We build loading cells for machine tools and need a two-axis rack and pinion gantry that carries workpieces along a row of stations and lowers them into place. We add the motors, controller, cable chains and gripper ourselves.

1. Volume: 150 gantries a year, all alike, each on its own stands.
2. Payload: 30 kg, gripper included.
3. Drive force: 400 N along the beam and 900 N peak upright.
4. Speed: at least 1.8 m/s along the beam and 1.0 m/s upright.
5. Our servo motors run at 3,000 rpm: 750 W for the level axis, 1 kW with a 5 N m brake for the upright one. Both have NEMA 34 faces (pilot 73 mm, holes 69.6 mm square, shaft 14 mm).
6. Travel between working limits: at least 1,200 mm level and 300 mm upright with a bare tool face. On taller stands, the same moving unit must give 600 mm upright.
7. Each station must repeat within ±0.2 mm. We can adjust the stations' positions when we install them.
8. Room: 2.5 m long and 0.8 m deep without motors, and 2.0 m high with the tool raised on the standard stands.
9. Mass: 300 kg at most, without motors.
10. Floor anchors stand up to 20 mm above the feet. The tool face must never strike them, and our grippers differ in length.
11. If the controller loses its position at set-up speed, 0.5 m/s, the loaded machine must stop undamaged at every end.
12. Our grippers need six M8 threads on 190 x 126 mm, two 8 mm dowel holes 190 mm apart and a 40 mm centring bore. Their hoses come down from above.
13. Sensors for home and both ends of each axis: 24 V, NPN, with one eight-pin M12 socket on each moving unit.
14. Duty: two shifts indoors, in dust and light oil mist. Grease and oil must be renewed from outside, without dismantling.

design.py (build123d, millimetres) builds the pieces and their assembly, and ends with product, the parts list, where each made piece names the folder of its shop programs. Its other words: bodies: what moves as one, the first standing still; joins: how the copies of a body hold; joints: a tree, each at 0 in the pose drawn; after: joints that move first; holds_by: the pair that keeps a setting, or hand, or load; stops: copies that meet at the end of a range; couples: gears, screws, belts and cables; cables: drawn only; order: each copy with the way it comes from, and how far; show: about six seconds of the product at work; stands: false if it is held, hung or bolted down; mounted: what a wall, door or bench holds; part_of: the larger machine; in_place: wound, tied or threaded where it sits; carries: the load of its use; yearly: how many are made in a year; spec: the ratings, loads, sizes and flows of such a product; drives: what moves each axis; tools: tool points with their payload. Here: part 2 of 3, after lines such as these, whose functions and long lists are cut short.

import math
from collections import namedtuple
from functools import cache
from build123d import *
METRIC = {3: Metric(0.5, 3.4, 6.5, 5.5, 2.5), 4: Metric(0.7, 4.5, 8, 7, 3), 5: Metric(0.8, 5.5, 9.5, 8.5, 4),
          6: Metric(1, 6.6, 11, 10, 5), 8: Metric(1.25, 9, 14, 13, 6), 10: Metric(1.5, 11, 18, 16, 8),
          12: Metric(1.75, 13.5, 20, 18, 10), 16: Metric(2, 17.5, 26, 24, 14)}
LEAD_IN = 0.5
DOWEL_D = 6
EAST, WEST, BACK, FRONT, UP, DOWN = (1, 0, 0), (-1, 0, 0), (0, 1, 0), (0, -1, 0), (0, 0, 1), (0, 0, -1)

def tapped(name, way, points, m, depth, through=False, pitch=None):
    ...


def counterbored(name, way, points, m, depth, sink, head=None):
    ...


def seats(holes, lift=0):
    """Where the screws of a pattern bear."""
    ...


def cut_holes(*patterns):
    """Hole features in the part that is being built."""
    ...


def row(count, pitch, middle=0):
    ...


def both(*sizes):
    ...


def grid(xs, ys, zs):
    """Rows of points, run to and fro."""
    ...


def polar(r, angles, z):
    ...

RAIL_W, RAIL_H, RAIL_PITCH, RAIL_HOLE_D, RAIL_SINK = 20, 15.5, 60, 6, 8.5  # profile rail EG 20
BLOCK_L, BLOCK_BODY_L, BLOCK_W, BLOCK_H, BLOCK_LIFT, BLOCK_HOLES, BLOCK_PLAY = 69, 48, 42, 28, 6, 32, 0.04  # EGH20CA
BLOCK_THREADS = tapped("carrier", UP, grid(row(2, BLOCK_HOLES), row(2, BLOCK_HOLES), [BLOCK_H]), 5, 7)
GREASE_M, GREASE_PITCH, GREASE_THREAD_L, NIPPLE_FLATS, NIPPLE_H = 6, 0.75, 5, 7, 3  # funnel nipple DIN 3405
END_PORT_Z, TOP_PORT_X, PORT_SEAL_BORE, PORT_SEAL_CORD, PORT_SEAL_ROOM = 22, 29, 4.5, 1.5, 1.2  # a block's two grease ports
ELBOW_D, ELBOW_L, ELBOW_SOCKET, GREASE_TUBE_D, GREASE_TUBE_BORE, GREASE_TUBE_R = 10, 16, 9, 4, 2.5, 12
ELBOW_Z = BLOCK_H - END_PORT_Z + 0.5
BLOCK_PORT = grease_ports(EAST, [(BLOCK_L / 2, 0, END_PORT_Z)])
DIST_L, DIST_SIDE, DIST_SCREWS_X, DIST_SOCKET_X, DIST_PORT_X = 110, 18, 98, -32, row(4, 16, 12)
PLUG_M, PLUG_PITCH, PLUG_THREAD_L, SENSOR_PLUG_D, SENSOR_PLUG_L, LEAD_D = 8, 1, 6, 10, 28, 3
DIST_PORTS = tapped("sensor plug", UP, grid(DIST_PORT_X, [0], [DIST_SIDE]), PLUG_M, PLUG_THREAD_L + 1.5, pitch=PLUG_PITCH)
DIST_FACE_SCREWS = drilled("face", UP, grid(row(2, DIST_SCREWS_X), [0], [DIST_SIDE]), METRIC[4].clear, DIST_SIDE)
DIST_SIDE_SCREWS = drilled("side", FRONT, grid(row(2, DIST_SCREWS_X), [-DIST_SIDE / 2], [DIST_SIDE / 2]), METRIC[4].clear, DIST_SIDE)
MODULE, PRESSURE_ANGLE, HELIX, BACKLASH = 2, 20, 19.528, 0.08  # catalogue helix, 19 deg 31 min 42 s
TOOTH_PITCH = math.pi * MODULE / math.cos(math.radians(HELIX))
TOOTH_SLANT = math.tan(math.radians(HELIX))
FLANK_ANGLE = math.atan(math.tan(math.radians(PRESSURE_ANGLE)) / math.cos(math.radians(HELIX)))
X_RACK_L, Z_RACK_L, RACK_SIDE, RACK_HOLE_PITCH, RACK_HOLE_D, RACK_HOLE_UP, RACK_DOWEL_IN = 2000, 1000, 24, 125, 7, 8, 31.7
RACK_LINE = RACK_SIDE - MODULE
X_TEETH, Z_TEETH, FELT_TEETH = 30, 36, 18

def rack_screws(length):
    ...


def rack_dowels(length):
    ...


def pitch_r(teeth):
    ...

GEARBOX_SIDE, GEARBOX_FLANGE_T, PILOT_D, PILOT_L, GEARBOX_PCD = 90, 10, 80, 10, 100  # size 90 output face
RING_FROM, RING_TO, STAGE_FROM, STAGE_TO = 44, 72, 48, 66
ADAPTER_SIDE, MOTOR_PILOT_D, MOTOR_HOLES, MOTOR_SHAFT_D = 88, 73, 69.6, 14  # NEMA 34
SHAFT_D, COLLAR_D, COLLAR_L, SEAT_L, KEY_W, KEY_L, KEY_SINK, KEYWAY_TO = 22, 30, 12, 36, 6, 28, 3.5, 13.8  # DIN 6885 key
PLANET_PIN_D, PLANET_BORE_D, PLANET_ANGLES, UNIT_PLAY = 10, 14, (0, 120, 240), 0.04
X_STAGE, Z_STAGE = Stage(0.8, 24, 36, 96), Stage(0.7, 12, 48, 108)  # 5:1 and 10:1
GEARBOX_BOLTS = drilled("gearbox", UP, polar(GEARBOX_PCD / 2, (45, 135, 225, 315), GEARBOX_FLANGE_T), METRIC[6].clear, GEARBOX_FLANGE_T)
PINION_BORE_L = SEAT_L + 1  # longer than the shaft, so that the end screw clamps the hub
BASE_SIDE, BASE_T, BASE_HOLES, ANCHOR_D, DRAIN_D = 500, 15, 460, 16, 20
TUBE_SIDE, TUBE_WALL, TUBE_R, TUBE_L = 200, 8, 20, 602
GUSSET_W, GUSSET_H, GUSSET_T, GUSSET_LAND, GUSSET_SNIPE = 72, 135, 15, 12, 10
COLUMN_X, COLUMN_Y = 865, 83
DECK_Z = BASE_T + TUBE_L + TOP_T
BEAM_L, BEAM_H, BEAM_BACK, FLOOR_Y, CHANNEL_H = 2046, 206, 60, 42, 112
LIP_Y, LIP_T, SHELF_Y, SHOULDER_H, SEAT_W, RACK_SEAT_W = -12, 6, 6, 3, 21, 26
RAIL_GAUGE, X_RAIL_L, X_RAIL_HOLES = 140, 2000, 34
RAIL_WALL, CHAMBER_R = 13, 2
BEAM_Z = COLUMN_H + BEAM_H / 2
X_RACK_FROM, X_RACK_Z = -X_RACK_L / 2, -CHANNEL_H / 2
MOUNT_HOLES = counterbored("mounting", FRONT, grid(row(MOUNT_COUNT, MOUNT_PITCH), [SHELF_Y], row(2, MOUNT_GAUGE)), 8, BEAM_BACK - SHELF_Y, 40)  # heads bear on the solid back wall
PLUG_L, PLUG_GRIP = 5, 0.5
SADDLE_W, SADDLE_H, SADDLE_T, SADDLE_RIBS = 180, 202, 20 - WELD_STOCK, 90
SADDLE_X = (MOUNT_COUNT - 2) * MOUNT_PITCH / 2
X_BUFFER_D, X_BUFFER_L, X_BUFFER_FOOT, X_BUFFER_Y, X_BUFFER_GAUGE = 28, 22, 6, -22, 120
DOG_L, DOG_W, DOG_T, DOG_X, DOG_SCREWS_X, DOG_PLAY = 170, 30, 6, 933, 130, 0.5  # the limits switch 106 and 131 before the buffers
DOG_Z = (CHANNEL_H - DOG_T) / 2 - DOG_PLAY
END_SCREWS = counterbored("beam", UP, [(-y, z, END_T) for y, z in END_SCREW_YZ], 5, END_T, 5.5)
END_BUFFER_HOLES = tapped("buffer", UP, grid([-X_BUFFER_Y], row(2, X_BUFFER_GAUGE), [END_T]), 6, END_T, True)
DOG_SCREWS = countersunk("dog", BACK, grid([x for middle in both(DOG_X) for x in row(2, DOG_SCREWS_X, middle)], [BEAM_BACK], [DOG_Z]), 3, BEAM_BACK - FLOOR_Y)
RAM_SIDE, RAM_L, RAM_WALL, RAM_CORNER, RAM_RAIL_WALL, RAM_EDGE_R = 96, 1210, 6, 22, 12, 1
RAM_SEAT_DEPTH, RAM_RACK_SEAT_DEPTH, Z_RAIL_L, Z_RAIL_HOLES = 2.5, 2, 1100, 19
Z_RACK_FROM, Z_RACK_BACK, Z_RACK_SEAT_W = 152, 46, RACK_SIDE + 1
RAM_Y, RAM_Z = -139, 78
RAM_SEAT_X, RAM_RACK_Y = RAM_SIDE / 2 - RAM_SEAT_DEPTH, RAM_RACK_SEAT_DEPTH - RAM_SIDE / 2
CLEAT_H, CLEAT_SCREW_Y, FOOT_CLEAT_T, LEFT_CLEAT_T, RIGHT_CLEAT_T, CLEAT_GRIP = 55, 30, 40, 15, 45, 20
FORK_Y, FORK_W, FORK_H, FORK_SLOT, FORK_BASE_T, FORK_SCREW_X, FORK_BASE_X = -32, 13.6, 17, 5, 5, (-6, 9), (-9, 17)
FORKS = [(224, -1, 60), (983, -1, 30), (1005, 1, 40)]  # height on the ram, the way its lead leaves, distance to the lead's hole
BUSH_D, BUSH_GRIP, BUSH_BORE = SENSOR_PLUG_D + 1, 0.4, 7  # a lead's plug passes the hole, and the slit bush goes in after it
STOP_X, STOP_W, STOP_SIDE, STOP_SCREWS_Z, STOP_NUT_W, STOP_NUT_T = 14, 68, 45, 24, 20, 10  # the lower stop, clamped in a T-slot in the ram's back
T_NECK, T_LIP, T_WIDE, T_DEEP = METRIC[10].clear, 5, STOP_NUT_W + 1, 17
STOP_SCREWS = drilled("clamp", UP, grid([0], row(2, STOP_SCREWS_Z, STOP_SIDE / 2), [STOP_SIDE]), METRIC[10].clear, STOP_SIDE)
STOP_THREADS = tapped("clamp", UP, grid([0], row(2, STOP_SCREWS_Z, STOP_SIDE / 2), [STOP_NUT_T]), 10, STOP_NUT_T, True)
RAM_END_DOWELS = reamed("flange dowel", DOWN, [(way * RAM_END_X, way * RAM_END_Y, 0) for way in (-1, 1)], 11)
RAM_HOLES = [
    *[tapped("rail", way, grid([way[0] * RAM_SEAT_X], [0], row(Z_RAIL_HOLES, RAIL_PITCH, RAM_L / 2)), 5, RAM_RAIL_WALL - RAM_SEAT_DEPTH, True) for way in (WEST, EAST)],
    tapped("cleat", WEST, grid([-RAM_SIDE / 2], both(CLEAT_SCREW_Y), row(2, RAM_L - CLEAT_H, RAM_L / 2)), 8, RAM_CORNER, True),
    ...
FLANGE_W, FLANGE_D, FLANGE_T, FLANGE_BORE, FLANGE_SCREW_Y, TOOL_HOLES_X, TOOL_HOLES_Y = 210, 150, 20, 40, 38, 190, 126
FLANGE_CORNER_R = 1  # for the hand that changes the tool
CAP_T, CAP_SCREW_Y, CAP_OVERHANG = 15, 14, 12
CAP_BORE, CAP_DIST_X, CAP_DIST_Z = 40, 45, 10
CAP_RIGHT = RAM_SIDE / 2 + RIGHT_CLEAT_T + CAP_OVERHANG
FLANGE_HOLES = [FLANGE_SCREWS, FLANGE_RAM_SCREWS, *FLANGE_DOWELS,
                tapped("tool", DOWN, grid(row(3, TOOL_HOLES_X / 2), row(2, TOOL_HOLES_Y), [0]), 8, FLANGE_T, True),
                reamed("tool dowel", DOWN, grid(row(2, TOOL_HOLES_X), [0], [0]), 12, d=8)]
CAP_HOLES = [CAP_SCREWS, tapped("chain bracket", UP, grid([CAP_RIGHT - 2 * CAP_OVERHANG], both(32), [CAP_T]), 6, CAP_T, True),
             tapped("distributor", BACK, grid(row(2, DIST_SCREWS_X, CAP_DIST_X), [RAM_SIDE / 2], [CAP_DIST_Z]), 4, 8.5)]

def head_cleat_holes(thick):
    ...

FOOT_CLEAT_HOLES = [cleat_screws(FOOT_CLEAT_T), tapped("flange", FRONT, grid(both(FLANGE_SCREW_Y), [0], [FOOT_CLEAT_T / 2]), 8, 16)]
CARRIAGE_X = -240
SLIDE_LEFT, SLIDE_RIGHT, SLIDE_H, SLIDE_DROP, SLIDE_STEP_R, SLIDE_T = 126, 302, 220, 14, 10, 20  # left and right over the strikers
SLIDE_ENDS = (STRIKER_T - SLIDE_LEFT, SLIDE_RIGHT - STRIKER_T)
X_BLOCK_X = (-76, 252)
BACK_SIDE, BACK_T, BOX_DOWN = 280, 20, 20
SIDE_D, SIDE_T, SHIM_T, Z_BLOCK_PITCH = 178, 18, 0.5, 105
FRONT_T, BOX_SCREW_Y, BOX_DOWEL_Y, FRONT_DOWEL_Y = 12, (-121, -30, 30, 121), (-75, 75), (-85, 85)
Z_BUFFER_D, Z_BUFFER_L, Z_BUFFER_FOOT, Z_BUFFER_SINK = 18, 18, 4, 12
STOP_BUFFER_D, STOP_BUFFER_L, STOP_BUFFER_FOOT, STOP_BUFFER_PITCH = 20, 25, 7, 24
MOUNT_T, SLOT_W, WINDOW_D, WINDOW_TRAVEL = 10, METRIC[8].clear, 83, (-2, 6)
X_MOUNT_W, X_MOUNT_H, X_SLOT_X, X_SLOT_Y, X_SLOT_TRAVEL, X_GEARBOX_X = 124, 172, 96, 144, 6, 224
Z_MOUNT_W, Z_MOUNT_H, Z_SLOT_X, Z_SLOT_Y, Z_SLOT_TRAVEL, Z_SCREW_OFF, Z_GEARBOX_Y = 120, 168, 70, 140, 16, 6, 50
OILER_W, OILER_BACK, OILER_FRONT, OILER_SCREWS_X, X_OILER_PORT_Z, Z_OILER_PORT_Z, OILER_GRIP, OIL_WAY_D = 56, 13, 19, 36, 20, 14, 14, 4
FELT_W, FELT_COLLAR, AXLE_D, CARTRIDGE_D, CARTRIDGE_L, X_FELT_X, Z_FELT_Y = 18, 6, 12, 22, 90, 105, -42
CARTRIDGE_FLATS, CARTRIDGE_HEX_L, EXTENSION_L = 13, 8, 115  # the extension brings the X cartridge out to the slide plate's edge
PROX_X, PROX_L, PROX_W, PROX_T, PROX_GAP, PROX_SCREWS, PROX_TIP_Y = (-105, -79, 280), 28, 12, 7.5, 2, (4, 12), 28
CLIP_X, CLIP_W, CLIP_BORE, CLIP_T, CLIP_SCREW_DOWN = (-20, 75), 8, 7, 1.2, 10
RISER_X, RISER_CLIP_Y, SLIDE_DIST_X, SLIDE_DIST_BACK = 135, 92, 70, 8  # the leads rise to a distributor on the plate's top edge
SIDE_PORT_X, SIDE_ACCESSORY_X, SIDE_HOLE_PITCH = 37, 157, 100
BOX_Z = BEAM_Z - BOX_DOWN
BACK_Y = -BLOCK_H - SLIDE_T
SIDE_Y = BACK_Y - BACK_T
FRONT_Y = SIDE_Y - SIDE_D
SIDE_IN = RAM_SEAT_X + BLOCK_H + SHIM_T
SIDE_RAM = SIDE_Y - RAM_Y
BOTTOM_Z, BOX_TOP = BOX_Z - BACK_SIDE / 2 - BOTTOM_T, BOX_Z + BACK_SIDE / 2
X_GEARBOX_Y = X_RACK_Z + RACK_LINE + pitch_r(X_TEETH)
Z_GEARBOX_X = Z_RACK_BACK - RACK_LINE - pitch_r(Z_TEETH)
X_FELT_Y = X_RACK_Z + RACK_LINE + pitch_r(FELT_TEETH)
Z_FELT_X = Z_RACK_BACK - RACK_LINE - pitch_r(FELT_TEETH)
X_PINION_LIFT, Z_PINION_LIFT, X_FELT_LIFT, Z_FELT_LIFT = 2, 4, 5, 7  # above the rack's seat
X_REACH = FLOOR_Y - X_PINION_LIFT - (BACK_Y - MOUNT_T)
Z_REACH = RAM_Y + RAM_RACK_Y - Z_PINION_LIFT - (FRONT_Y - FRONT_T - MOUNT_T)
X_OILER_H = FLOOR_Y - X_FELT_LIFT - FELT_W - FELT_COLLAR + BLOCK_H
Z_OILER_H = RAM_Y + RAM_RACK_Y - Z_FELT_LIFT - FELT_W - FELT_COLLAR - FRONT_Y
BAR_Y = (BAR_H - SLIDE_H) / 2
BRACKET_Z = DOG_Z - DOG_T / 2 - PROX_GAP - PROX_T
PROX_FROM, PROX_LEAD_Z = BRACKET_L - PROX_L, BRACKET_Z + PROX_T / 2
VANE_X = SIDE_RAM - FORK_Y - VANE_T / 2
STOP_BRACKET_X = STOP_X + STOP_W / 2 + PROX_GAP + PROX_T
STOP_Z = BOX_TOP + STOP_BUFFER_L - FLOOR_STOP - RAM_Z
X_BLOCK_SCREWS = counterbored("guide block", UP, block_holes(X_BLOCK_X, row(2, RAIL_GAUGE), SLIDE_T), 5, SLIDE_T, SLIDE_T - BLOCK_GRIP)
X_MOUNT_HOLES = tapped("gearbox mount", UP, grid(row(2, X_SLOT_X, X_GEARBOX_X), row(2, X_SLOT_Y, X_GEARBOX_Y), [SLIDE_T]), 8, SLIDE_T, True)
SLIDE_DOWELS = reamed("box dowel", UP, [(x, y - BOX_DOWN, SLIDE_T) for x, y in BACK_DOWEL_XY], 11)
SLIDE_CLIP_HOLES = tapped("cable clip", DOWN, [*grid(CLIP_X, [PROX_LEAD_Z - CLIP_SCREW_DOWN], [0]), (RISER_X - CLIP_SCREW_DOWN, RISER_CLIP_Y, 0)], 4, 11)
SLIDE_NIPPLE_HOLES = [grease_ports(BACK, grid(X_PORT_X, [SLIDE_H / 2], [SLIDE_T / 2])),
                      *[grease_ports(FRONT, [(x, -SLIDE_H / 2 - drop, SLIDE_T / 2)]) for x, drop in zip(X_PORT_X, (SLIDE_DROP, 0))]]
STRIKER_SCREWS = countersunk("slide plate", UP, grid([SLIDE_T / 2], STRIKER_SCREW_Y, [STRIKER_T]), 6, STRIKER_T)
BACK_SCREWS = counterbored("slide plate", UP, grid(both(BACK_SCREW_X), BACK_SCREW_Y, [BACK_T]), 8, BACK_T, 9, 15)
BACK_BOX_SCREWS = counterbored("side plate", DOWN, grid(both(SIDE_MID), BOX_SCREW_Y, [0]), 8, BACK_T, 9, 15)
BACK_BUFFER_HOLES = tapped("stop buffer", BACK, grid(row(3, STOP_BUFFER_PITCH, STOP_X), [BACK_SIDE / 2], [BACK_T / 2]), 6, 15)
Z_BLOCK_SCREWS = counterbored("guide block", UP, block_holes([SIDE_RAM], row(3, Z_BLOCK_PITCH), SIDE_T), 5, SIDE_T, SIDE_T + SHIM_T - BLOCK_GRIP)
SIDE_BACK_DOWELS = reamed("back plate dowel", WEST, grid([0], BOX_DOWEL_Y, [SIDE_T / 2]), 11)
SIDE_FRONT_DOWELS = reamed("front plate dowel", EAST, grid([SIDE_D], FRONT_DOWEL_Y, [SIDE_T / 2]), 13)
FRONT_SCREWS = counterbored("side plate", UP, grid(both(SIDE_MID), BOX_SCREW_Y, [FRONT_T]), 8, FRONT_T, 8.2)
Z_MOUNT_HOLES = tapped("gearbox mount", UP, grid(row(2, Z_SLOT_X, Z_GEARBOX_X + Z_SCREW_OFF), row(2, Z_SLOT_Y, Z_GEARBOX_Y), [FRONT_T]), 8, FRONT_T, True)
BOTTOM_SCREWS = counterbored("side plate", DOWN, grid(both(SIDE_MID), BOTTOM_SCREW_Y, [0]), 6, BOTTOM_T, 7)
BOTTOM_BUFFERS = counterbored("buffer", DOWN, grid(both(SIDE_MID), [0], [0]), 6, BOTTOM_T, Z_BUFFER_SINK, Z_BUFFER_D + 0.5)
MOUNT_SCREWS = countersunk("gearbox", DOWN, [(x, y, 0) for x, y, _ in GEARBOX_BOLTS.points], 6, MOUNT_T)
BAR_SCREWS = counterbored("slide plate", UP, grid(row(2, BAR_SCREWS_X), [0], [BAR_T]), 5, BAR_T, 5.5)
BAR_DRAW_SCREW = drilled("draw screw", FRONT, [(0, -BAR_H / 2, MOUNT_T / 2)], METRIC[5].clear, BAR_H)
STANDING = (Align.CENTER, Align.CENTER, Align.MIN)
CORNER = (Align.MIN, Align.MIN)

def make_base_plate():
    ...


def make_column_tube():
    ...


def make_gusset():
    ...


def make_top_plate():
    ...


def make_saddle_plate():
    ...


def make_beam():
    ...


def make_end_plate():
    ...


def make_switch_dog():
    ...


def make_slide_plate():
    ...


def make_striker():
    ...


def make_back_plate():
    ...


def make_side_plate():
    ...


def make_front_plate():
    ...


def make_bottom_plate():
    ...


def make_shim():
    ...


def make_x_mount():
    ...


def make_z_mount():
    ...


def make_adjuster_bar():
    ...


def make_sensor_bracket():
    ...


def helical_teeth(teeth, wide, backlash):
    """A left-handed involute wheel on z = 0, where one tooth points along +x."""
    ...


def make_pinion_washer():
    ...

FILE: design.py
# ================================================================ made pieces: ram
def ram_section(stock=0):
    """The extrusion; stock lies on both sides, in the rail grooves and in the rack's groove."""
    with BuildSketch() as section:
        Rectangle(RAM_SIDE - 2 * RAM_RAIL_WALL, RAM_SIDE - 2 * RAM_CORNER - 8)
        Rectangle(RAM_SIDE - 2 * RAM_CORNER, RAM_SIDE - 2 * RAM_WALL)
        with Locations((STOP_X, RAM_SIDE / 2)):
            Rectangle(T_WIDE + 2 * RAM_WALL, 2 * (RAM_CORNER + 4), mode=Mode.SUBTRACT)  # the rib round the T-slot
        fillet(section.vertices(), CHAMBER_R)
    room = section.sketch
    with BuildSketch() as section:
        RectangleRounded(RAM_SIDE, RAM_SIDE, RAM_EDGE_R)
        Rectangle(RAM_SIDE + 2 * stock, RAM_SIDE - 2 * RAM_EDGE_R)
        add(room, mode=Mode.SUBTRACT)
        with Locations((STOP_X, RAM_SIDE / 2 - (T_LIP + T_DEEP) / 2)):
            RectangleRounded(T_WIDE, T_DEEP - T_LIP, 0.4, mode=Mode.SUBTRACT)
        with Locations((STOP_X, RAM_SIDE / 2)):
            Rectangle(T_NECK, 2 * T_DEEP, mode=Mode.SUBTRACT)
        # The rear flank of each side groove is the rail's shoulder, and the outer flank of the front groove is the rack's.
        with Locations(*[(x, (RAIL_W - SEAT_W) / 2) for x in both(RAM_SIDE / 2)]):
            Rectangle(2 * (RAM_SEAT_DEPTH - stock), SEAT_W - 2 * stock, mode=Mode.SUBTRACT)
        with Locations((Z_RACK_BACK - Z_RACK_SEAT_W / 2, -RAM_SIDE / 2)):
            Rectangle(Z_RACK_SEAT_W - 2 * stock, 2 * (RAM_RACK_SEAT_DEPTH - stock), mode=Mode.SUBTRACT)
    return section.sketch


def make_ram():
    section = ram_section()
    with BuildPart() as ram:
        extrude(section, amount=RAM_L, dir=UP)
        cut_holes(*RAM_HOLES)
    return ram.part


def cleat(thick, holes):
    with BuildPart() as block:
        Box(RAM_SIDE, CLEAT_H, thick, align=(Align.CENTER, Align.MIN, Align.MIN))
        cut_holes(*holes)
    return block.part


def make_foot_cleat():
    return cleat(FOOT_CLEAT_T, FOOT_CLEAT_HOLES)


def make_left_head_cleat():
    return cleat(LEFT_CLEAT_T, head_cleat_holes(LEFT_CLEAT_T))


def make_right_head_cleat():
    return cleat(RIGHT_CLEAT_T, head_cleat_holes(RIGHT_CLEAT_T))


def make_ram_cap():
    with BuildPart() as cap:
        with BuildSketch():
            with Locations((-RAM_SIDE / 2 - LEFT_CLEAT_T, -RAM_SIDE / 2)):
                Rectangle(LEFT_CLEAT_T + RAM_SIDE / 2 + CAP_RIGHT, RAM_SIDE, align=CORNER)
            Circle(CAP_BORE / 2, mode=Mode.SUBTRACT)  # the tool's hoses enter the ram here, and the sensor leads leave it
        extrude(amount=CAP_T)
        cut_holes(*CAP_HOLES)
    return cap.part


def make_stop_block():
    """It lies on the ram with z = 0; its face y = 0 meets the buffers, and its end is the lower limit's dog."""
    with BuildPart() as block:
        Box(STOP_W, STOP_SIDE, STOP_SIDE, align=(Align.CENTER, Align.MIN, Align.MIN))
        cut_holes(STOP_SCREWS)
    return block.part


def make_stop_nut():
    with BuildPart() as nut:
        Box(STOP_NUT_W, STOP_SIDE, STOP_NUT_T, align=(Align.CENTER, Align.MIN, Align.MIN))
        cut_holes(STOP_THREADS)
    return nut.part


def make_tool_flange():
    with BuildPart() as flange:
        Box(FLANGE_W, FLANGE_D, FLANGE_T, align=STANDING)
        fillet(flange.edges().filter_by(Axis.Z), FLANGE_CORNER_R)
        with Locations(Plane.XY.reverse()):
            CounterSinkHole(FLANGE_BORE / 2, FLANGE_BORE / 2 + LEAD_IN, FLANGE_T, 90)  # centres the tool and passes its hoses
        cut_holes(*FLANGE_HOLES)
    return flange.part


# ================================================================ bought pieces
def turned(*outline):
    """Revolves an outline of (radius, z) about z."""
    with BuildPart() as part:
        with BuildSketch(Plane.XZ):
            Polygon(*outline, align=None)
        revolve(axis=Axis.Z)
    return part.part


def sleeve(bore, outside, z0, z1):
    return turned((bore / 2, z0), (outside / 2, z0), (outside / 2, z1), (bore / 2, z1))


def with_hex_socket(blank, key, top, depth):
    with BuildPart() as screw:
        add(blank)
        with BuildSketch(Plane.XY.offset(top)):
            RegularPolygon(key / 2, 6, major_radius=False)
        extrude(amount=-depth, mode=Mode.SUBTRACT)
    return screw.part


@cache
def make_cap_screw(m, length):
    r, head, edge = m / 2, METRIC[m].head / 2, m / 10
    blank = turned((0, -length), (r - edge, -length), (r, edge - length), (r, 0), (head, 0), (head, m - edge), (head - edge, m), (0, m))
    return with_hex_socket(blank, METRIC[m].key, m, 0.55 * m)


@cache
def make_countersunk_screw(m, length):
    r, head, edge = m / 2, 1.12 * m, m / 10
    blank = turned((0, -length), (r - edge, -length), (r, edge - length), (r, r - head), (head, 0), (0, 0))
    return with_hex_socket(blank, math.ceil(METRIC[m].key - 1), 0, 0.44 * m)


def make_nut(m, flats, high):
    with BuildPart() as nut:
        with BuildSketch():
            RegularPolygon(flats / 2, 6, major_radius=False)
            Circle(m / 2, mode=Mode.SUBTRACT)
        extrude(amount=high)
    return nut.part


def make_nylon_nut():
    with BuildPart() as nut:
        add(make_nut(6, 10, 5.2))
        add(turned((3, 5.2), (4.7, 5.2), (4, 7), (3, 7)))
    return nut.part


M8_WASHER_T, LOCK_WASHER_T = 1.6, 2


def make_washer():
    return sleeve(8.4, 16, 0, M8_WASHER_T)


def make_lock_washer():
    """Pressed flat."""
    with BuildPart() as washer:
        add(sleeve(8.1, 12.7, 0, LOCK_WASHER_T))
        Box(8, 0.8, LOCK_WASHER_T, align=(Align.MIN, Align.CENTER, Align.MIN), mode=Mode.SUBTRACT)
    return washer.part


RACK_PIN_L, RACK_PIN_IN = 30, 10


def make_rack_pin():
    """As driven home; free, it is 6.5 across."""
    r = DOWEL_D / 2 + 0.04
    with BuildPart() as pin:
        add(turned((r - 1.2, 0), (r - 0.6, 0), (r, 1.2), (r, RACK_PIN_L - 1.2), (r - 0.6, RACK_PIN_L), (r - 1.2, RACK_PIN_L)))
        Box(DOWEL_D, 0.6, RACK_PIN_L, align=(Align.MIN, Align.CENTER, Align.MIN), mode=Mode.SUBTRACT)
    return pin.part


@cache
def make_dowel(length):
    r = DOWEL_D / 2
    return turned((0, 0), (r - 0.6, 0), (r, 0.6), (r, length - 0.6), (r - 0.6, length), (0, length))


def make_hole_plug():
    r = MOUNT_HOLES.head / 2
    barbs = [p for z in (-1.5, -3.2) for p in ((r - 0.3, z), (r + PLUG_GRIP / 2, z), (r + PLUG_GRIP / 2, z - 0.6))]
    return turned((0, 0), (r, 0), (r, -1), *barbs, (r - 0.5, -PLUG_L), (r - 1.5, -PLUG_L), (r - 1.5, -1.5), (0, -1.5))


def buffer(d, length, foot):
    clear, sink = METRIC[6].clear / 2, METRIC[6].counterbore / 2
    with BuildPart() as part:
        add(turned((clear, 0), (d / 2, 0), (d / 2, length), (sink, length), (sink, foot), (clear, foot)))
        fillet(part.edges().group_by(Axis.Z)[-1].sort_by(SortBy.LENGTH)[-1], 1.5)
    return part.part


def make_x_buffer():
    return buffer(X_BUFFER_D, X_BUFFER_L, X_BUFFER_FOOT)


def make_z_buffer():
    return buffer(Z_BUFFER_D, Z_BUFFER_L, Z_BUFFER_FOOT)


def make_stop_buffer():
    return buffer(STOP_BUFFER_D, STOP_BUFFER_L, STOP_BUFFER_FOOT)


def rail_section(play=0):
    r = RAIL_W / 2
    half = [(r, 0), (r, 4), (r - 2.5, 6.5), (r - 2.5, 9), (r, 11.5), (r, RAIL_H - 2), (r - 2, RAIL_H)]
    with BuildSketch() as section:
        Polygon(*half, *[(-y, z) for y, z in half[::-1]], align=None)
        if play:
            offset(amount=play, kind=Kind.INTERSECTION)
    return Plane.YZ * section.sketch


def rail_screws(count):
    return counterbored("rail", UP, grid(row(count, RAIL_PITCH), [0], [RAIL_H]), 5, RAIL_H, RAIL_SINK)._replace(d=RAIL_HOLE_D)


def make_rail(length, count):
    section = rail_section()
    with BuildPart() as rail:
        extrude(section, amount=length / 2, both=True)
        cut_holes(rail_screws(count))
    return rail.part


def make_guide_block():
    """One return cap has a tapped grease port in its end, and a top port whose skin is pierced where it is used."""
    # The preloaded balls are drawn as a close fit on the rail
    section, seal_r = rail_section(BLOCK_PLAY), PORT_SEAL_BORE / 2 + PORT_SEAL_CORD + 0.1
    with BuildPart() as block:
        with Locations((0, 0, BLOCK_LIFT)):
            Box(BLOCK_BODY_L, BLOCK_W, BLOCK_H - BLOCK_LIFT, align=STANDING)
            Box(BLOCK_L, BLOCK_W - 1, BLOCK_H - BLOCK_LIFT - 1, align=STANDING)  # return caps with wipers
        extrude(section, amount=BLOCK_L, both=True, mode=Mode.SUBTRACT)
        with Locations((TOP_PORT_X, 0, BLOCK_H - 1)):
            Cylinder(seal_r + 1, 0.8, align=STANDING)
        with Locations((TOP_PORT_X, 0, BLOCK_H)):
            CounterBoreHole(1, seal_r, PORT_SEAL_ROOM, 2)
        cut_holes(BLOCK_THREADS, BLOCK_PORT)
    return block.part


def make_port_seal():
    with BuildPart() as seal:
        Torus((PORT_SEAL_BORE + PORT_SEAL_CORD) / 2, PORT_SEAL_CORD / 2)
    return seal.part


def make_port_plug():
    r = GREASE_M / 2
    return with_hex_socket(turned((0, -GREASE_THREAD_L), (r, -GREASE_THREAD_L), (r, 0), (r + 1, 0), (r + 1, 2), (0, 2)), 3, 2, 3)


def make_grease_nipple():
    funnel = turned((0, -GREASE_THREAD_L), (1, -GREASE_THREAD_L), (1, 1), (2.5, NIPPLE_H), (0, NIPPLE_H))
    with BuildPart() as nipple:
        with BuildSketch():
            RegularPolygon(NIPPLE_FLATS / 2, 6, major_radius=False)
        extrude(amount=NIPPLE_H)
        Cylinder(GREASE_M / 2, GREASE_THREAD_L, align=(Align.CENTER, Align.CENTER, Align.MAX))
        add(funnel, mode=Mode.SUBTRACT)
    return nipple.part


def make_grease_elbow():
    """A hollow screw in a body that swivels on it; the tube is pushed in from +x."""
    r, top = GREASE_M / 2, 2 * ELBOW_Z
    body = with_hex_socket(turned((0, -GREASE_THREAD_L), (r, -GREASE_THREAD_L), (r, 0), (ELBOW_D / 2, 0), (ELBOW_D / 2, top), (0, top)), 3, top, 2.5)
    with BuildPart() as elbow:
        add(body)
        with Locations(Plane((0, 0, ELBOW_Z), z_dir=EAST)):
            Cylinder(GREASE_TUBE_D, ELBOW_L, align=STANDING)
        with Locations(Plane((ELBOW_L, 0, ELBOW_Z), z_dir=EAST)):
            CounterBoreHole(1, GREASE_TUBE_D / 2 - 0.02, ELBOW_SOCKET, ELBOW_L)
        with Locations(Plane((0, 0, -GREASE_THREAD_L), z_dir=DOWN)):
            Hole(GREASE_TUBE_BORE / 2, GREASE_THREAD_L + ELBOW_Z + 1.5)
    return elbow.part


def make_grease_tube(drop):
    """From a Z block's elbow on the origin, back along y and down to the side plate's elbow."""
    across, inside = SIDE_RAM - SIDE_PORT_X, ELBOW_L - ELBOW_SOCKET
    with BuildPart() as tube:
        with BuildLine():
            FilletPolyline((0, inside, 0), (0, across, 0), (0, across, inside - drop), radius=GREASE_TUBE_R)
        with BuildSketch(Plane((0, inside, 0), z_dir=BACK)):
            Circle(GREASE_TUBE_D / 2)
            Circle(GREASE_TUBE_BORE / 2, mode=Mode.SUBTRACT)
        sweep()
    return tube.part


def make_rack(length):
    """Right-handed; at z = 0 a gap lies on x = 0."""
    root, lean = RACK_LINE - 1.25 * MODULE, math.tan(FLANK_ANGLE)
    foot, crest = TOOTH_PITCH / 4 - 1.25 * MODULE * lean, TOOTH_PITCH / 4 + MODULE * lean
    gaps = [k * TOOTH_PITCH for k in range(round(length / TOOTH_PITCH) + 2, -2, -1)]
    teeth = [p for x in gaps for p in ((x + crest, RACK_SIDE), (x + foot, root), (x - foot, root), (x - crest, RACK_SIDE))]
    with BuildPart() as rack:
        with BuildSketch():
            Polygon((teeth[-1][0], 0), (teeth[0][0], 0), *teeth, align=None)
        extrude(amount=RACK_SIDE * math.hypot(1, TOOTH_SLANT), dir=Vector(-TOOTH_SLANT, 0, 1).normalized())
        split(bisect_by=Plane.YZ)
        split(bisect_by=Plane.YZ.offset(length), keep=Keep.BOTTOM)
        cut_holes(rack_screws(length), rack_dowels(length))
    return rack.part


# A gearbox lies with z = 0 on its mount
# Sun, planets and ring are drawn at their pitch circles, without teeth
OUTPUT_BEARING, INPUT_BEARING = (30, 55, 13), (20, 42, 12)  # 6006 and 6004
OUTPUT_BEARING_Z, INPUT_BEARING_Z, SEAL_T, HUB_FROM, HUB_TO, CLAMP_HUB_D = (-1, 25), 74, 8, 87, 104, 36


def make_output_housing():
    seat, (near, far), wide = OUTPUT_BEARING[1] / 2, OUTPUT_BEARING_Z, OUTPUT_BEARING[2]
    pilot = PILOT_D / 2 - 0.01
    body = turned((seat, -PILOT_L), (pilot - 1, -PILOT_L), (pilot, 1 - PILOT_L), (pilot, 0), (42, 0), (42, RING_FROM), (36, RING_FROM), (36, far + wide),
                  (seat, far + wide), (seat, far), (seat - 3, far), (seat - 3, near + wide), (seat, near + wide))
    with BuildPart() as housing:
        add(body)
        with BuildSketch():
            RectangleRounded(GEARBOX_SIDE, GEARBOX_SIDE, 8)
            Circle(PILOT_D / 2, mode=Mode.SUBTRACT)
        extrude(amount=GEARBOX_FLANGE_T)
        cut_holes(GEARBOX_BOLTS)
    return housing.part


def make_ring_gear(stage):
    r, outside = stage.module * stage.ring / 2, GEARBOX_SIDE / 2
    return turned((r + 1, RING_FROM), (outside - 1, RING_FROM), (outside, RING_FROM + 1), (outside, RING_TO - 1), (outside - 1, RING_TO), (r + 1, RING_TO),
                  (r + 1, STAGE_TO), (r, STAGE_TO), (r, STAGE_FROM), (r + 1, STAGE_FROM))


def make_input_housing(top, bore, holes=()):
    seat, shoulder, r = INPUT_BEARING[1] / 2, INPUT_BEARING_Z + INPUT_BEARING[2], ADAPTER_SIDE / 2
    body = turned((seat - 4, RING_TO), (r - 0.5, RING_TO), (r - 0.5, RING_TO + 8), (60, top - 4), (60, top), (bore / 2, top), (bore / 2, shoulder),
                  (seat, shoulder), (seat, INPUT_BEARING_Z), (seat - 4, INPUT_BEARING_Z))
    with BuildPart() as housing:
        add(body)
        Box(ADAPTER_SIDE, ADAPTER_SIDE, top, align=STANDING, mode=Mode.INTERSECT)
        with Locations(Plane((0, r, top - 8), z_dir=BACK)):
            Hole(5, 16)  # for the key that tightens the clamp hub
        cut_holes(*holes)
    return housing.part


def motor_threads(length, thick):
    return tapped("motor", UP, grid(row(2, MOTOR_HOLES), row(2, MOTOR_HOLES), [length]), 6, thick, True)


def make_motor_adapter(length, thick, bore, holes=()):
    with BuildPart() as adapter:
        with BuildSketch(Plane.XY.offset(length - thick)):
            Rectangle(ADAPTER_SIDE, ADAPTER_SIDE)
            Circle(60, mode=Mode.INTERSECT)
            Circle(bore / 2, mode=Mode.SUBTRACT)
        extrude(amount=thick)
        with Locations((0, 0, length)):
            Hole(MOTOR_PILOT_D / 2, 3)
        cut_holes(motor_threads(length, thick), *holes)
    return adapter.part


def make_ball_bearing(bore, outside, wide):
    inner, outer = bore / 2 + UNIT_PLAY / 2, outside / 2
    ring, middle = (outer - inner) * 0.28, (outer + inner) / 2
    rings = [sleeve(2 * inner, 2 * (inner + ring), 0, wide), sleeve(2 * (outer - ring), 2 * outer, 0, wide)]
    with BuildPart() as bearing:
        add(rings)
        with Locations((0, 0, wide / 2)), PolarLocations(middle, 11):
            Sphere((outer - inner) * 0.29)
    return bearing.part


def make_shaft_seal():
    inner, outer = COLLAR_D / 2 + UNIT_PLAY / 2, OUTPUT_BEARING[1] / 2
    return turned((inner + 1, 0), (outer, 0), (outer, SEAL_T), (outer - 2, SEAL_T), (outer - 2, 2), (inner + 3, 2), (inner + 3, SEAL_T - 1), (inner, SEAL_T - 2))


def orbit(stage):
    return stage.module * (stage.sun + stage.planet) / 2


SHAFT_THREAD = tapped("end screw", DOWN, [(0, 0, -COLLAR_L - SEAT_L)], 8, 19)
KEY_SEAT = Plane((SHAFT_D / 2 - KEY_SINK, 0, -COLLAR_L - SEAT_L / 2), UP, EAST)


def make_carrier_shaft(stage):
    shoulder, seat, collar = -COLLAR_L, SHAFT_D / 2 - 0.01, COLLAR_D / 2
    web = OUTPUT_BEARING_Z[1] + OUTPUT_BEARING[2]
    near, far = STAGE_FROM - 0.1, STAGE_TO + 0.1
    shaft = turned((0, shoulder - SEAT_L), (seat - 1, shoulder - SEAT_L), (seat, shoulder - SEAT_L + 1), (seat, shoulder), (collar, shoulder),
                   (collar, web + UNIT_PLAY), (collar + 3, web + UNIT_PLAY), (collar + 3, web + 1), (34, web + 1), (34, near), (0, near))
    cheek = sleeve(24, 68, far, RING_TO - 1)
    with BuildPart() as carrier:
        add(shaft)
        with BuildSketch(Plane.XY.offset(near)):
            with PolarLocations(orbit(stage), 3):
                Circle(PLANET_PIN_D / 2)
            with PolarLocations(29, 3, 60):
                Circle(4)
        extrude(amount=far - near)
        add(cheek)
        with BuildSketch(KEY_SEAT):
            SlotOverall(KEY_L, KEY_W)
        extrude(amount=KEY_W, mode=Mode.SUBTRACT)
        cut_holes(SHAFT_THREAD)
    return carrier.part


def make_key():
    with BuildPart() as key:
        with BuildSketch():
            SlotOverall(KEY_L, KEY_W)
        extrude(amount=KEY_W)
        chamfer(key.edges().group_by(Axis.Z)[-1], 0.4)
    return key.part


def make_planet(stage):
    return sleeve(PLANET_BORE_D + UNIT_PLAY, stage.module * stage.planet - 4 * UNIT_PLAY, STAGE_FROM, STAGE_TO)


def make_needle_cage():
    return sleeve(PLANET_PIN_D, PLANET_BORE_D, STAGE_FROM, STAGE_TO)


def make_sun_shaft(stage):
    sun, seat, hub, bore = stage.module * stage.sun / 2, INPUT_BEARING[0] / 2, CLAMP_HUB_D / 2, MOTOR_SHAFT_D / 2
    near, far = INPUT_BEARING_Z - UNIT_PLAY, INPUT_BEARING_Z + INPUT_BEARING[2] + UNIT_PLAY
    shaft = turned((0, STAGE_FROM + 0.5), (sun, STAGE_FROM + 0.5), (sun, RING_TO), (seat + 2, RING_TO), (seat + 2, near), (seat, near), (seat, far),
                   (seat + 3, far), (seat + 3, HUB_FROM), (hub, HUB_FROM), (hub, HUB_TO - 3), (hub - 1, HUB_TO - 2), (seat, HUB_TO - 2), (seat, HUB_TO),
                   (bore, HUB_TO), (bore, INPUT_BEARING_Z + 2), (0, INPUT_BEARING_Z + 2))
    with BuildPart() as part:
        add(shaft)
        with Locations((0, -hub, HUB_FROM + 2)):
            Box(2, 2 * (hub - bore) + 2, HUB_TO, align=STANDING, mode=Mode.SUBTRACT)  # the clamp's slit
        with Locations(Plane((-6, -12.5, (HUB_FROM + HUB_TO) / 2), z_dir=WEST)):
            Cylinder(4.75, hub, align=STANDING, mode=Mode.SUBTRACT)
            Cylinder(4.25, 5, align=STANDING)  # the clamp's screw
            Cylinder(2.5, 12, align=(Align.CENTER, Align.CENTER, Align.MAX))
    return part.part


def make_felt_pinion():
    wheel = helical_teeth(FELT_TEETH, FELT_W, 3 * BACKLASH)
    with BuildPart() as felt:
        add(wheel)
        Hole(AXLE_D / 2 + 0.05)
    return felt.part


def make_felt_axle():
    """Hollow; z = 0 on the oiler block, the thread toward -z."""
    top = FELT_COLLAR + FELT_W + 0.1
    blank = turned((1.5, -8), (4, -8), (4, 0), (9, 0), (9, FELT_COLLAR - 0.1), (AXLE_D / 2, FELT_COLLAR - 0.1), (AXLE_D / 2, top), (10, top), (10, top + 3),
                   (0, top + 3), (0, FELT_COLLAR + FELT_W / 2 + 2), (1.5, FELT_COLLAR + FELT_W / 2 + 2))
    with BuildPart() as axle:
        add(with_hex_socket(blank, 5, top + 3, 4))
        with Locations(Plane((0, 0, FELT_COLLAR + FELT_W / 2), z_dir=EAST)):
            Hole(1, AXLE_D)
    return axle.part


def make_oil_cartridge():
    r, base = CARTRIDGE_D / 2, CARTRIDGE_L - CARTRIDGE_HEX_L
    body = turned((2, -6), (5, -6), (5, 0), (8, 0), (8, 4), (r, 10), (r, base - 2), (r - 2, base), (0, base), (0, 4), (2, 4))
    with BuildPart() as cartridge:
        add(body)
        with BuildSketch(Plane.XY.offset(base)):
            RegularPolygon(CARTRIDGE_FLATS / 2, 6, major_radius=False)
        extrude(amount=CARTRIDGE_HEX_L)
    return cartridge.part


EXTENSION_THREAD = tapped("cartridge", UP, [(0, 0, EXTENSION_L)], 10, 8, pitch=1)

def make_oil_extension():
    with BuildPart() as pipe:
        with BuildSketch():
            RegularPolygon(7, 6, major_radius=False)
        extrude(amount=EXTENSION_L)
        Cylinder(5, 6, align=(Align.CENTER, Align.CENTER, Align.MAX))
        Hole(OIL_WAY_D / 2)
        cut_holes(EXTENSION_THREAD)
    return pipe.part


def make_fork_sensor():
    """The slot runs along x, and the lead leaves toward +x."""
    with BuildPart() as sensor:
        with BuildSketch(), Locations((FORK_BASE_X[0], -FORK_W / 2)):
            Rectangle(FORK_BASE_X[1] - FORK_BASE_X[0], FORK_W, align=CORNER)
        extrude(amount=FORK_BASE_T)
        Box(6, FORK_W, FORK_H, align=STANDING)
        with Locations((0, 0, 8.5)):
            Box(6, FORK_SLOT, FORK_H, align=STANDING, mode=Mode.SUBTRACT)
        with Locations((FORK_BASE_X[1] - 2, 0, 0)):
            Box(4, 8, 8, align=STANDING)
        with Locations(*[(x, 0) for x in FORK_SCREW_X]):
            Hole(METRIC[3].clear / 2, FORK_H)
    return sensor.part


PROX_HOLES = counterbored("bracket", UP, grid([0], PROX_SCREWS, [PROX_T]), 3, PROX_T, 3)


def make_proximity_sensor():
    with BuildPart() as sensor:
        Box(PROX_W, PROX_L, PROX_T, align=(Align.CENTER, Align.MIN, Align.MIN))
        cut_holes(PROX_HOLES)
    return sensor.part


def make_cable_clip():
    """Its screw stands on the origin, and the leads run along x."""
    r = CLIP_BORE / 2 + CLIP_T
    with BuildPart() as clip:
        with BuildSketch(Plane.YZ):
            with Locations((-CLIP_W / 2, 0)):
                Rectangle(CLIP_W / 2 + CLIP_SCREW_DOWN, CLIP_T, align=CORNER)
            with Locations((CLIP_SCREW_DOWN, r)):
                Rectangle(r, r, align=(Align.MAX, Align.MAX))
                Circle(r)
                Circle(CLIP_BORE / 2, mode=Mode.SUBTRACT)
        extrude(amount=CLIP_W / 2, both=True)
        Hole(METRIC[4].clear / 2)
    return clip.part


def make_lead_bush():
    bore, r = BUSH_BORE / 2, (BUSH_D + BUSH_GRIP) / 2
    return turned((bore, -8), (r - 0.5, -8), (r, -7), (r, 0), (r + 1, 0), (r + 1, 0.8), (bore + 0.5, 0.8), (bore, 0))


def make_distributor():
    """Four M8 ports and the M12 socket in its top; it is screwed down through the top or through the side."""
    with BuildPart() as box:
        Box(DIST_L, DIST_SIDE, DIST_SIDE, align=STANDING)
        fillet(box.edges().filter_by(Axis.Z), 2)
        with BuildSketch(Plane.XY.offset(DIST_SIDE)), Locations((DIST_SOCKET_X, 0)):
            Circle(6)
            Circle(5, mode=Mode.SUBTRACT)
            with PolarLocations(2.8, 7):
                Circle(0.4)
            Circle(0.4)
            with Locations((0, 4.8)):
                Rectangle(1.5, 1.2)  # key of the A coding
        extrude(amount=10)
        cut_holes(DIST_PORTS, DIST_FACE_SCREWS, DIST_SIDE_SCREWS)
    return box.part


def make_sensor_plug():
    """z = 0 on the distributor; the lead leaves toward +z."""
    r, thread = SENSOR_PLUG_D / 2, PLUG_M / 2
    body = turned((0, 0), (thread - 1, 0), (thread - 1, -PLUG_THREAD_L), (thread, -PLUG_THREAD_L), (thread, 0), (r, 0), (r, 8), (r - 1, 8), (r - 1, 9),
                  (r - 0.5, 9), (r - 0.5, 20), (LEAD_D / 2 + 1, SENSOR_PLUG_L), (0, SENSOR_PLUG_L))
    with BuildPart() as plug:
        add(body)
        with BuildSketch(), PolarLocations(1.7, 3, 0, 270):
            Circle(0.5)  # the three pins, spaced so that the plug enters one way only
        extrude(amount=1 - PLUG_THREAD_L)
    return plug.part


# ================================================================ places
def place(origin, x_dir=EAST, z_dir=UP):
    return Location(Plane(origin, x_dir, z_dir))


def meshed(rack_at, point, lift, teeth):
    """The place of a pinion whose axis runs through the point, turned so that its teeth lie in the rack's gaps."""
    along, r = (rack_at.inverse() * Pos(point)).position.X, pitch_r(teeth)
    gap = (-lift * TOOTH_SLANT - along) % TOOTH_PITCH
    return rack_at * Pos(along, RACK_LINE + r, lift) * Rot(0, 0, math.degrees(gap / r) - 90)


FLIP = Rot(180, 0, 0)
COLUMN_AT = [Pos(x, COLUMN_Y, 0) for x in both(COLUMN_X)]
GUSSET_AT = [column * Rot(0, 0, turn + side) * place((TUBE_SIDE / 2, GUSSET_T / 2, BASE_T), EAST, FRONT) for column, turn in zip(COLUMN_AT, (0, 90)) for side in (0, 180)]
SADDLE_AT = [place((x, BEAM_BACK + SADDLE_T, DECK_Z), EAST, FRONT) for x in both(SADDLE_X)]
RIB_AT = [place((x - GUSSET_T / 2, BEAM_BACK + SADDLE_T, DECK_Z), BACK, EAST) for middle in both(SADDLE_X) for x in row(2, SADDLE_RIBS, middle)]
BEAM_AT = Pos(0, 0, BEAM_Z)
END_AT = [place((way[0] * BEAM_L / 2, 0, BEAM_Z), FRONT, way) for way in (WEST, EAST)]
X_BUFFER_AT = [end * Pos(x, y, 0) * FLIP for end in END_AT for x, y, _ in END_BUFFER_HOLES.points]
DOG_AT = [place((x, FLOOR_Y, BEAM_Z + DOG_Z), EAST, FRONT) for x in both(DOG_X)]
X_RAIL_AT = [place((0, 0, z), EAST, FRONT) for z in row(2, RAIL_GAUGE, BEAM_Z)]
X_RACK_AT = place((X_RACK_FROM, FLOOR_Y, BEAM_Z + X_RACK_Z), EAST, FRONT)
X_BLOCK_AT = [place((CARRIAGE_X + x, 0, z), way, FRONT) for x, way in zip(X_BLOCK_X, (EAST, WEST)) for z in row(2, RAIL_GAUGE, BEAM_Z)]

SLIDE_AT = place((CARRIAGE_X, -BLOCK_H, BEAM_Z), EAST, FRONT)
BACK_AT = place((CARRIAGE_X, BACK_Y, BOX_Z), EAST, FRONT)
SIDE_AT = [place((CARRIAGE_X + way[0] * SIDE_IN, SIDE_Y, BOX_Z), FRONT, way) for way in (WEST, EAST)]
FRONT_AT = place((CARRIAGE_X, FRONT_Y, BOX_Z), EAST, FRONT)
BOTTOM_AT = Pos(CARRIAGE_X, RAM_Y, BOTTOM_Z)
BAR_AT = SLIDE_AT * Pos(X_GEARBOX_X, BAR_Y, SLIDE_T)
X_MOUNT_AT = SLIDE_AT * Pos(X_GEARBOX_X, X_GEARBOX_Y, SLIDE_T)
Z_MOUNT_AT = FRONT_AT * Pos(Z_GEARBOX_X, Z_GEARBOX_Y, FRONT_T)
X_GEARBOX_AT, Z_GEARBOX_AT = X_MOUNT_AT * Pos(0, 0, MOUNT_T), Z_MOUNT_AT * Pos(0, 0, MOUNT_T)
X_OILER_AT = SLIDE_AT * place((X_FELT_X, X_FELT_Y, 0), BACK, DOWN)
Z_OILER_AT = FRONT_AT * place((Z_FELT_X, Z_FELT_Y, 0), WEST, DOWN)
OILERS = [(X_OILER_AT, X_OILER_H, X_OILER_PORT_Z), (Z_OILER_AT, Z_OILER_H, Z_OILER_PORT_Z)]
X_PORT_AT, Z_PORT_AT = [block * place((0, -OILER_FRONT, port), EAST, FRONT) for block, _, port in OILERS]
STRIKER_AT = [place((CARRIAGE_X + x, BACK_Y, BEAM_Z), BACK, way) for x, way in zip(SLIDE_ENDS, (WEST, EAST))]
BRACKET_AT = [SLIDE_AT * place((x, BRACKET_Z, 0), WEST, DOWN) for x in PROX_X] + [place((CARRIAGE_X + STOP_BRACKET_X, BACK_Y - BACK_T / 2, BOX_TOP), BACK, UP)]
PROX_AT = [bracket * place((0, 0, PROX_FROM), WEST, BACK) for bracket in BRACKET_AT]
CLIP_AT = [SLIDE_AT * place(p, way, DOWN) for p, way in zip(SLIDE_CLIP_HOLES.points, (WEST, WEST, BACK))]
SLIDE_DIST_AT = place((CARRIAGE_X + SLIDE_DIST_X, -BLOCK_H - SLIDE_DIST_BACK - DIST_SIDE / 2, BEAM_Z + (SLIDE_H + DIST_SIDE) / 2), EAST, BACK)
VANE_AT = SIDE_AT[0] * Pos(VANE_X, 0, 0) * FLIP
Z_BUFFER_AT = [BOTTOM_AT * at for at in seats(BOTTOM_BUFFERS)]
STOP_BUFFER_AT = [BACK_AT * at for at in seats(BACK_BUFFER_HOLES)]
Z_BLOCK_AT = [place((CARRIAGE_X + way[0] * RAM_SEAT_X, RAM_Y, z), UP, way) for way in (WEST, EAST) for z in row(3, Z_BLOCK_PITCH, BOX_Z)]
# The top Z blocks are greased from above. Each of the other four has a tube to its own nipple in the side plate's rear row of holes
TUBE_FROM_Z = [z + BLOCK_L / 2 for z in row(3, Z_BLOCK_PITCH, BOX_Z)[:2]]
TUBE_TO_Z = row(3, SIDE_HOLE_PITCH, BOX_Z)[:2]
TUBE_DROPS = [start + ELBOW_Z - end for start, end in zip(TUBE_FROM_Z, TUBE_TO_Z)]
BLOCK_ELBOW_AT = [place((CARRIAGE_X + x, RAM_Y, z), BACK, UP) for z in TUBE_FROM_Z for x in both(RAM_SEAT_X + END_PORT_Z)]
SIDE_ELBOW_AT = [place((CARRIAGE_X - way[0] * SIDE_IN, SIDE_Y - SIDE_PORT_X, z), UP, way) for way in (EAST, WEST) for z in TUBE_TO_Z]
GREASE_TUBE_AT = [Pos(at.position + Vector(UP) * ELBOW_Z) for at in BLOCK_ELBOW_AT]
NIPPLE_AT = [*[SLIDE_AT * at for holes in SLIDE_NIPPLE_HOLES for at in seats(holes)], *[at * Pos(0, 0, -SIDE_T) * FLIP for at in SIDE_ELBOW_AT],
             *[block * seats(BLOCK_PORT)[0] for block in Z_BLOCK_AT[2::3]]]

RAM_AT = Pos(CARRIAGE_X, RAM_Y, RAM_Z)
Z_RAIL_AT = [RAM_AT * place((way[0] * RAM_SEAT_X, 0, RAM_L / 2), UP, way) for way in (WEST, EAST)]
Z_RACK_AT = RAM_AT * place((Z_RACK_BACK, RAM_RACK_Y, Z_RACK_FROM), UP, FRONT)
FOOT_CLEAT_AT = [RAM_AT * place((-RAM_SIDE / 2, 0, 0), FRONT, WEST), RAM_AT * place((RAM_SIDE / 2, 0, 0), BACK, EAST)]
LEFT_CLEAT_AT, RIGHT_CLEAT_AT = RAM_AT * place((-RAM_SIDE / 2, 0, RAM_L), BACK, WEST), RAM_AT * place((RAM_SIDE / 2, 0, RAM_L), FRONT, EAST)
FLANGE_AT, CAP_AT = RAM_AT * Pos(0, 0, -FLANGE_T), RAM_AT * Pos(0, 0, RAM_L)
FORK_AT = [RAM_AT * place((-RAM_SIDE / 2, FORK_Y, z), (0, 0, way), WEST) for z, way, _ in FORKS]
STOP_AT = RAM_AT * place((STOP_X, RAM_SIDE / 2, STOP_Z), WEST, BACK)
CAP_DIST_AT = CAP_AT * place((CAP_DIST_X, RAM_SIDE / 2, CAP_DIST_Z), EAST, BACK)
SENSOR_PLUG_AT = [*[SLIDE_DIST_AT * at for at in seats(DIST_PORTS)[::-1]], *[CAP_DIST_AT * at for at in seats(DIST_PORTS)[:3]]]

X_PINION_AT = meshed(X_RACK_AT, X_MOUNT_AT.position, X_PINION_LIFT, X_TEETH)
Z_PINION_AT = meshed(Z_RACK_AT, Z_MOUNT_AT.position, Z_PINION_LIFT, Z_TEETH)
X_FELT_AT = meshed(X_RACK_AT, X_OILER_AT.position, X_FELT_LIFT, FELT_TEETH)
Z_FELT_AT = meshed(Z_RACK_AT, Z_OILER_AT.position, Z_FELT_LIFT, FELT_TEETH)
X_OUTPUT_AT, Z_OUTPUT_AT = X_PINION_AT * Pos(0, 0, X_REACH), Z_PINION_AT * Pos(0, 0, Z_REACH)
X_PLANET_AT = [X_OUTPUT_AT * Pos(p) for p in polar(orbit(X_STAGE), PLANET_ANGLES, 0)]
Z_PLANET_AT = [Z_OUTPUT_AT * Pos(p) for p in polar(orbit(Z_STAGE), PLANET_ANGLES, 0)]
PINION_WASHER_AT = [at * Pos(0, 0, -COLLAR_L - PINION_BORE_L) * FLIP for at in (X_OUTPUT_AT, Z_OUTPUT_AT)]

if __name__ == "__main__":
    screw = make_cap_screw
    base_plate, column_tube, gusset, top_plate, saddle_plate = make_base_plate(), make_column_tube(), make_gusset(), make_top_plate(), make_saddle_plate()
    end_plate, switch_dog, x_buffer, z_buffer, hole_plug = make_end_plate(), make_switch_dog(), make_x_buffer(), make_z_buffer(), make_hole_plug()
    x_rail, z_rail, guide_block = make_rail(X_RAIL_L, X_RAIL_HOLES), make_rail(Z_RAIL_L, Z_RAIL_HOLES), make_guide_block()
    side_plate, shim, foot_cleat, sensor_bracket, pinion_washer = make_side_plate(), make_shim(), make_foot_cleat(), make_sensor_bracket(), make_pinion_washer()
    output_housing, output_bearing, input_bearing = make_output_housing(), make_ball_bearing(*OUTPUT_BEARING), make_ball_bearing(*INPUT_BEARING)
    x_planet, z_planet, needle_cage, shaft_seal, key = make_planet(X_STAGE), make_planet(Z_STAGE), make_needle_cage(), make_shaft_seal(), make_key()
    felt_pinion, felt_axle, oil_cartridge = make_felt_pinion(), make_felt_axle(), make_oil_cartridge()
    fork_sensor, proximity_sensor, lead_bush, washer, nut = make_fork_sensor(), make_proximity_sensor(), make_lead_bush(), make_washer(), make_nylon_nut()
    lock_washer, rack_pin, cable_clip = make_lock_washer(), make_rack_pin(), make_cable_clip()
    striker, stop_buffer, distributor, sensor_plug = make_striker(), make_stop_buffer(), make_distributor(), make_sensor_plug()
    grease_nipple, grease_elbow, port_plug, port_seal = make_grease_nipple(), make_grease_elbow(), make_port_plug(), make_port_seal()
    lower_tube, middle_tube = [make_grease_tube(drop) for drop in TUBE_DROPS]
    mount_seats = [BEAM_AT * at for at in seats(MOUNT_HOLES)]
    at_saddle = [at for at in mount_seats if abs(at.position.X) > SADDLE_X - SADDLE_W / 2]
    racks = [(X_RACK_AT, X_RACK_L), (Z_RACK_AT, Z_RACK_L)]
    gearboxes, mounts = (X_GEARBOX_AT, Z_GEARBOX_AT), (X_MOUNT_AT, Z_MOUNT_AT)
    mount_washers = [plate * at for plate, holes in ((SLIDE_AT, X_MOUNT_HOLES), (FRONT_AT, Z_MOUNT_HOLES)) for at in seats(holes, MOUNT_T)]
    cleats = [(at, FOOT_CLEAT_T) for at in FOOT_CLEAT_AT] + [(RIGHT_CLEAT_AT, RIGHT_CLEAT_T)]
    dowelled = [(SLIDE_AT, SLIDE_DOWELS), (SIDE_AT[0], SIDE_BACK_DOWELS), (SIDE_AT[0], SIDE_FRONT_DOWELS), (RAM_AT, RAM_END_DOWELS)]
    assembly = Compound(children=[
        *[at * base_plate for at in COLUMN_AT],  # Base plate
        *[at * Pos(0, 0, BASE_T) * column_tube for at in COLUMN_AT],  # Column tube
        *[at * Pos(0, 0, BASE_T + TUBE_L) * top_plate for at in COLUMN_AT],  # Top plate
        *[at * saddle_plate for at in SADDLE_AT],  # Saddle plate
        *[at * gusset for at in GUSSET_AT + RIB_AT],  # Gusset
        BEAM_AT * make_beam(),  # Beam-1
        *[at * screw(8, 25) for at in at_saddle],  # Beam screw
        *[at * Pos(0, 0, MOUNT_HOLES.sink) * hole_plug for at in mount_seats],  # Hole plug
        *[at * x_rail for at in X_RAIL_AT],  # X rail
        *[rail * at * screw(5, 16) for rail in X_RAIL_AT for at in seats(rail_screws(X_RAIL_HOLES))],  # X rail screw
        X_RACK_AT * make_rack(X_RACK_L),  # X rack-1
        *[bar * at * screw(6, 30) for bar, length in racks for at in seats(rack_screws(length))],  # Rack screw
        *[bar * at * rack_pin for bar, length in racks for at in seats(rack_dowels(length), -RACK_SIDE - RACK_PIN_IN)],  # Rack dowel
        *[at * end_plate for at in END_AT],  # End plate
        *[end * at * screw(5, 16) for end in END_AT for at in seats(END_SCREWS)],  # End plate screw
        *[at * x_buffer for at in X_BUFFER_AT],  # X buffer
        *[at * Pos(0, 0, X_BUFFER_FOOT) * screw(6, 16) for at in X_BUFFER_AT],  # X buffer screw
        *[at * switch_dog for at in DOG_AT],  # Switch dog
        *[BEAM_AT * at * make_countersunk_screw(3, 25) for at in seats(DOG_SCREWS)],  # Dog screw
        *[at * guide_block for at in X_BLOCK_AT + Z_BLOCK_AT],  # Guide block
        SLIDE_AT * make_slide_plate(),  # Slide plate-1
        *[at * striker for at in STRIKER_AT],  # Striker
        *[end * at * make_countersunk_screw(6, 16) for end in STRIKER_AT for at in seats(STRIKER_SCREWS)],  # Striker screw
        *[at * Pos(TOP_PORT_X, 0, BLOCK_H - PORT_SEAL_ROOM / 2) * port_seal for at in X_BLOCK_AT],  # Port seal
        *[at * seats(BLOCK_PORT)[0] * port_plug for at in X_BLOCK_AT],  # Port plug
        *[at * grease_nipple for at in NIPPLE_AT],  # Grease nipple
        *[at * grease_elbow for at in BLOCK_ELBOW_AT + SIDE_ELBOW_AT],  # Grease elbow
        *[at * lower_tube for at in GREASE_TUBE_AT[:2]],  # Lower grease tube
        *[at * middle_tube for at in GREASE_TUBE_AT[2:]],  # Middle grease tube
        *[SLIDE_AT * at * screw(5, 16) for at in seats(X_BLOCK_SCREWS)],  # Block screw
        *[side * at * screw(5, 16) for side in SIDE_AT for at in seats(Z_BLOCK_SCREWS)],  # Block screw
        BACK_AT * make_back_plate(),  # Back plate-1
        *[BACK_AT * at * screw(8, 25) for at in seats(BACK_SCREWS) + seats(BACK_BOX_SCREWS)],  # Back plate screw
        *[plate * at * make_dowel(20) for plate, holes in dowelled for at in seats(holes, 1 - holes.depth)],  # Dowel
        *[at * side_plate for at in SIDE_AT],  # Side plate
        *[at * Pos(SIDE_RAM, 0, -SHIM_T) * shim for at in SIDE_AT],  # Shim
        FRONT_AT * make_front_plate(),  # Front plate-1
        *[FRONT_AT * at * screw(8, 20) for at in seats(FRONT_SCREWS)],  # Front plate screw
        BOTTOM_AT * make_bottom_plate(),  # Bottom plate-1
        *[BOTTOM_AT * at * screw(6, 20) for at in seats(BOTTOM_SCREWS)],  # Bottom plate screw
        *[at * z_buffer for at in Z_BUFFER_AT],  # Z buffer
        *[at * Pos(0, 0, Z_BUFFER_FOOT) * screw(6, 20) for at in Z_BUFFER_AT],  # Lower buffer screw
        *[at * stop_buffer for at in STOP_BUFFER_AT],  # Stop buffer
        *[at * Pos(0, 0, STOP_BUFFER_FOOT) * screw(6, 20) for at in STOP_BUFFER_AT],  # Upper buffer screw
        X_MOUNT_AT * make_x_mount(),  # X mount-1
        Z_MOUNT_AT * make_z_mount(),  # Z mount-1
        *[at * washer for at in mount_washers],  # Mount washer
        *[at * Pos(0, 0, M8_WASHER_T) * lock_washer for at in mount_washers],  # Lock washer
        *[at * Pos(0, 0, M8_WASHER_T + LOCK_WASHER_T) * screw(8, 25) for at in mount_washers],  # Mount screw
        *[mount * at * make_countersunk_screw(6, 30) for mount in mounts for at in seats(MOUNT_SCREWS)],  # Gearbox screw
        *[gearbox * Pos(p) * nut for gearbox in gearboxes for p in GEARBOX_BOLTS.points],  # Gearbox nut
        BAR_AT * make_adjuster_bar(),  # Adjuster bar-1
        *[BAR_AT * at * screw(5, 16) for at in seats(BAR_SCREWS)],  # Bar screw
        BAR_AT * seats(BAR_DRAW_SCREW)[0] * screw(5, 30),  # Draw screw-1
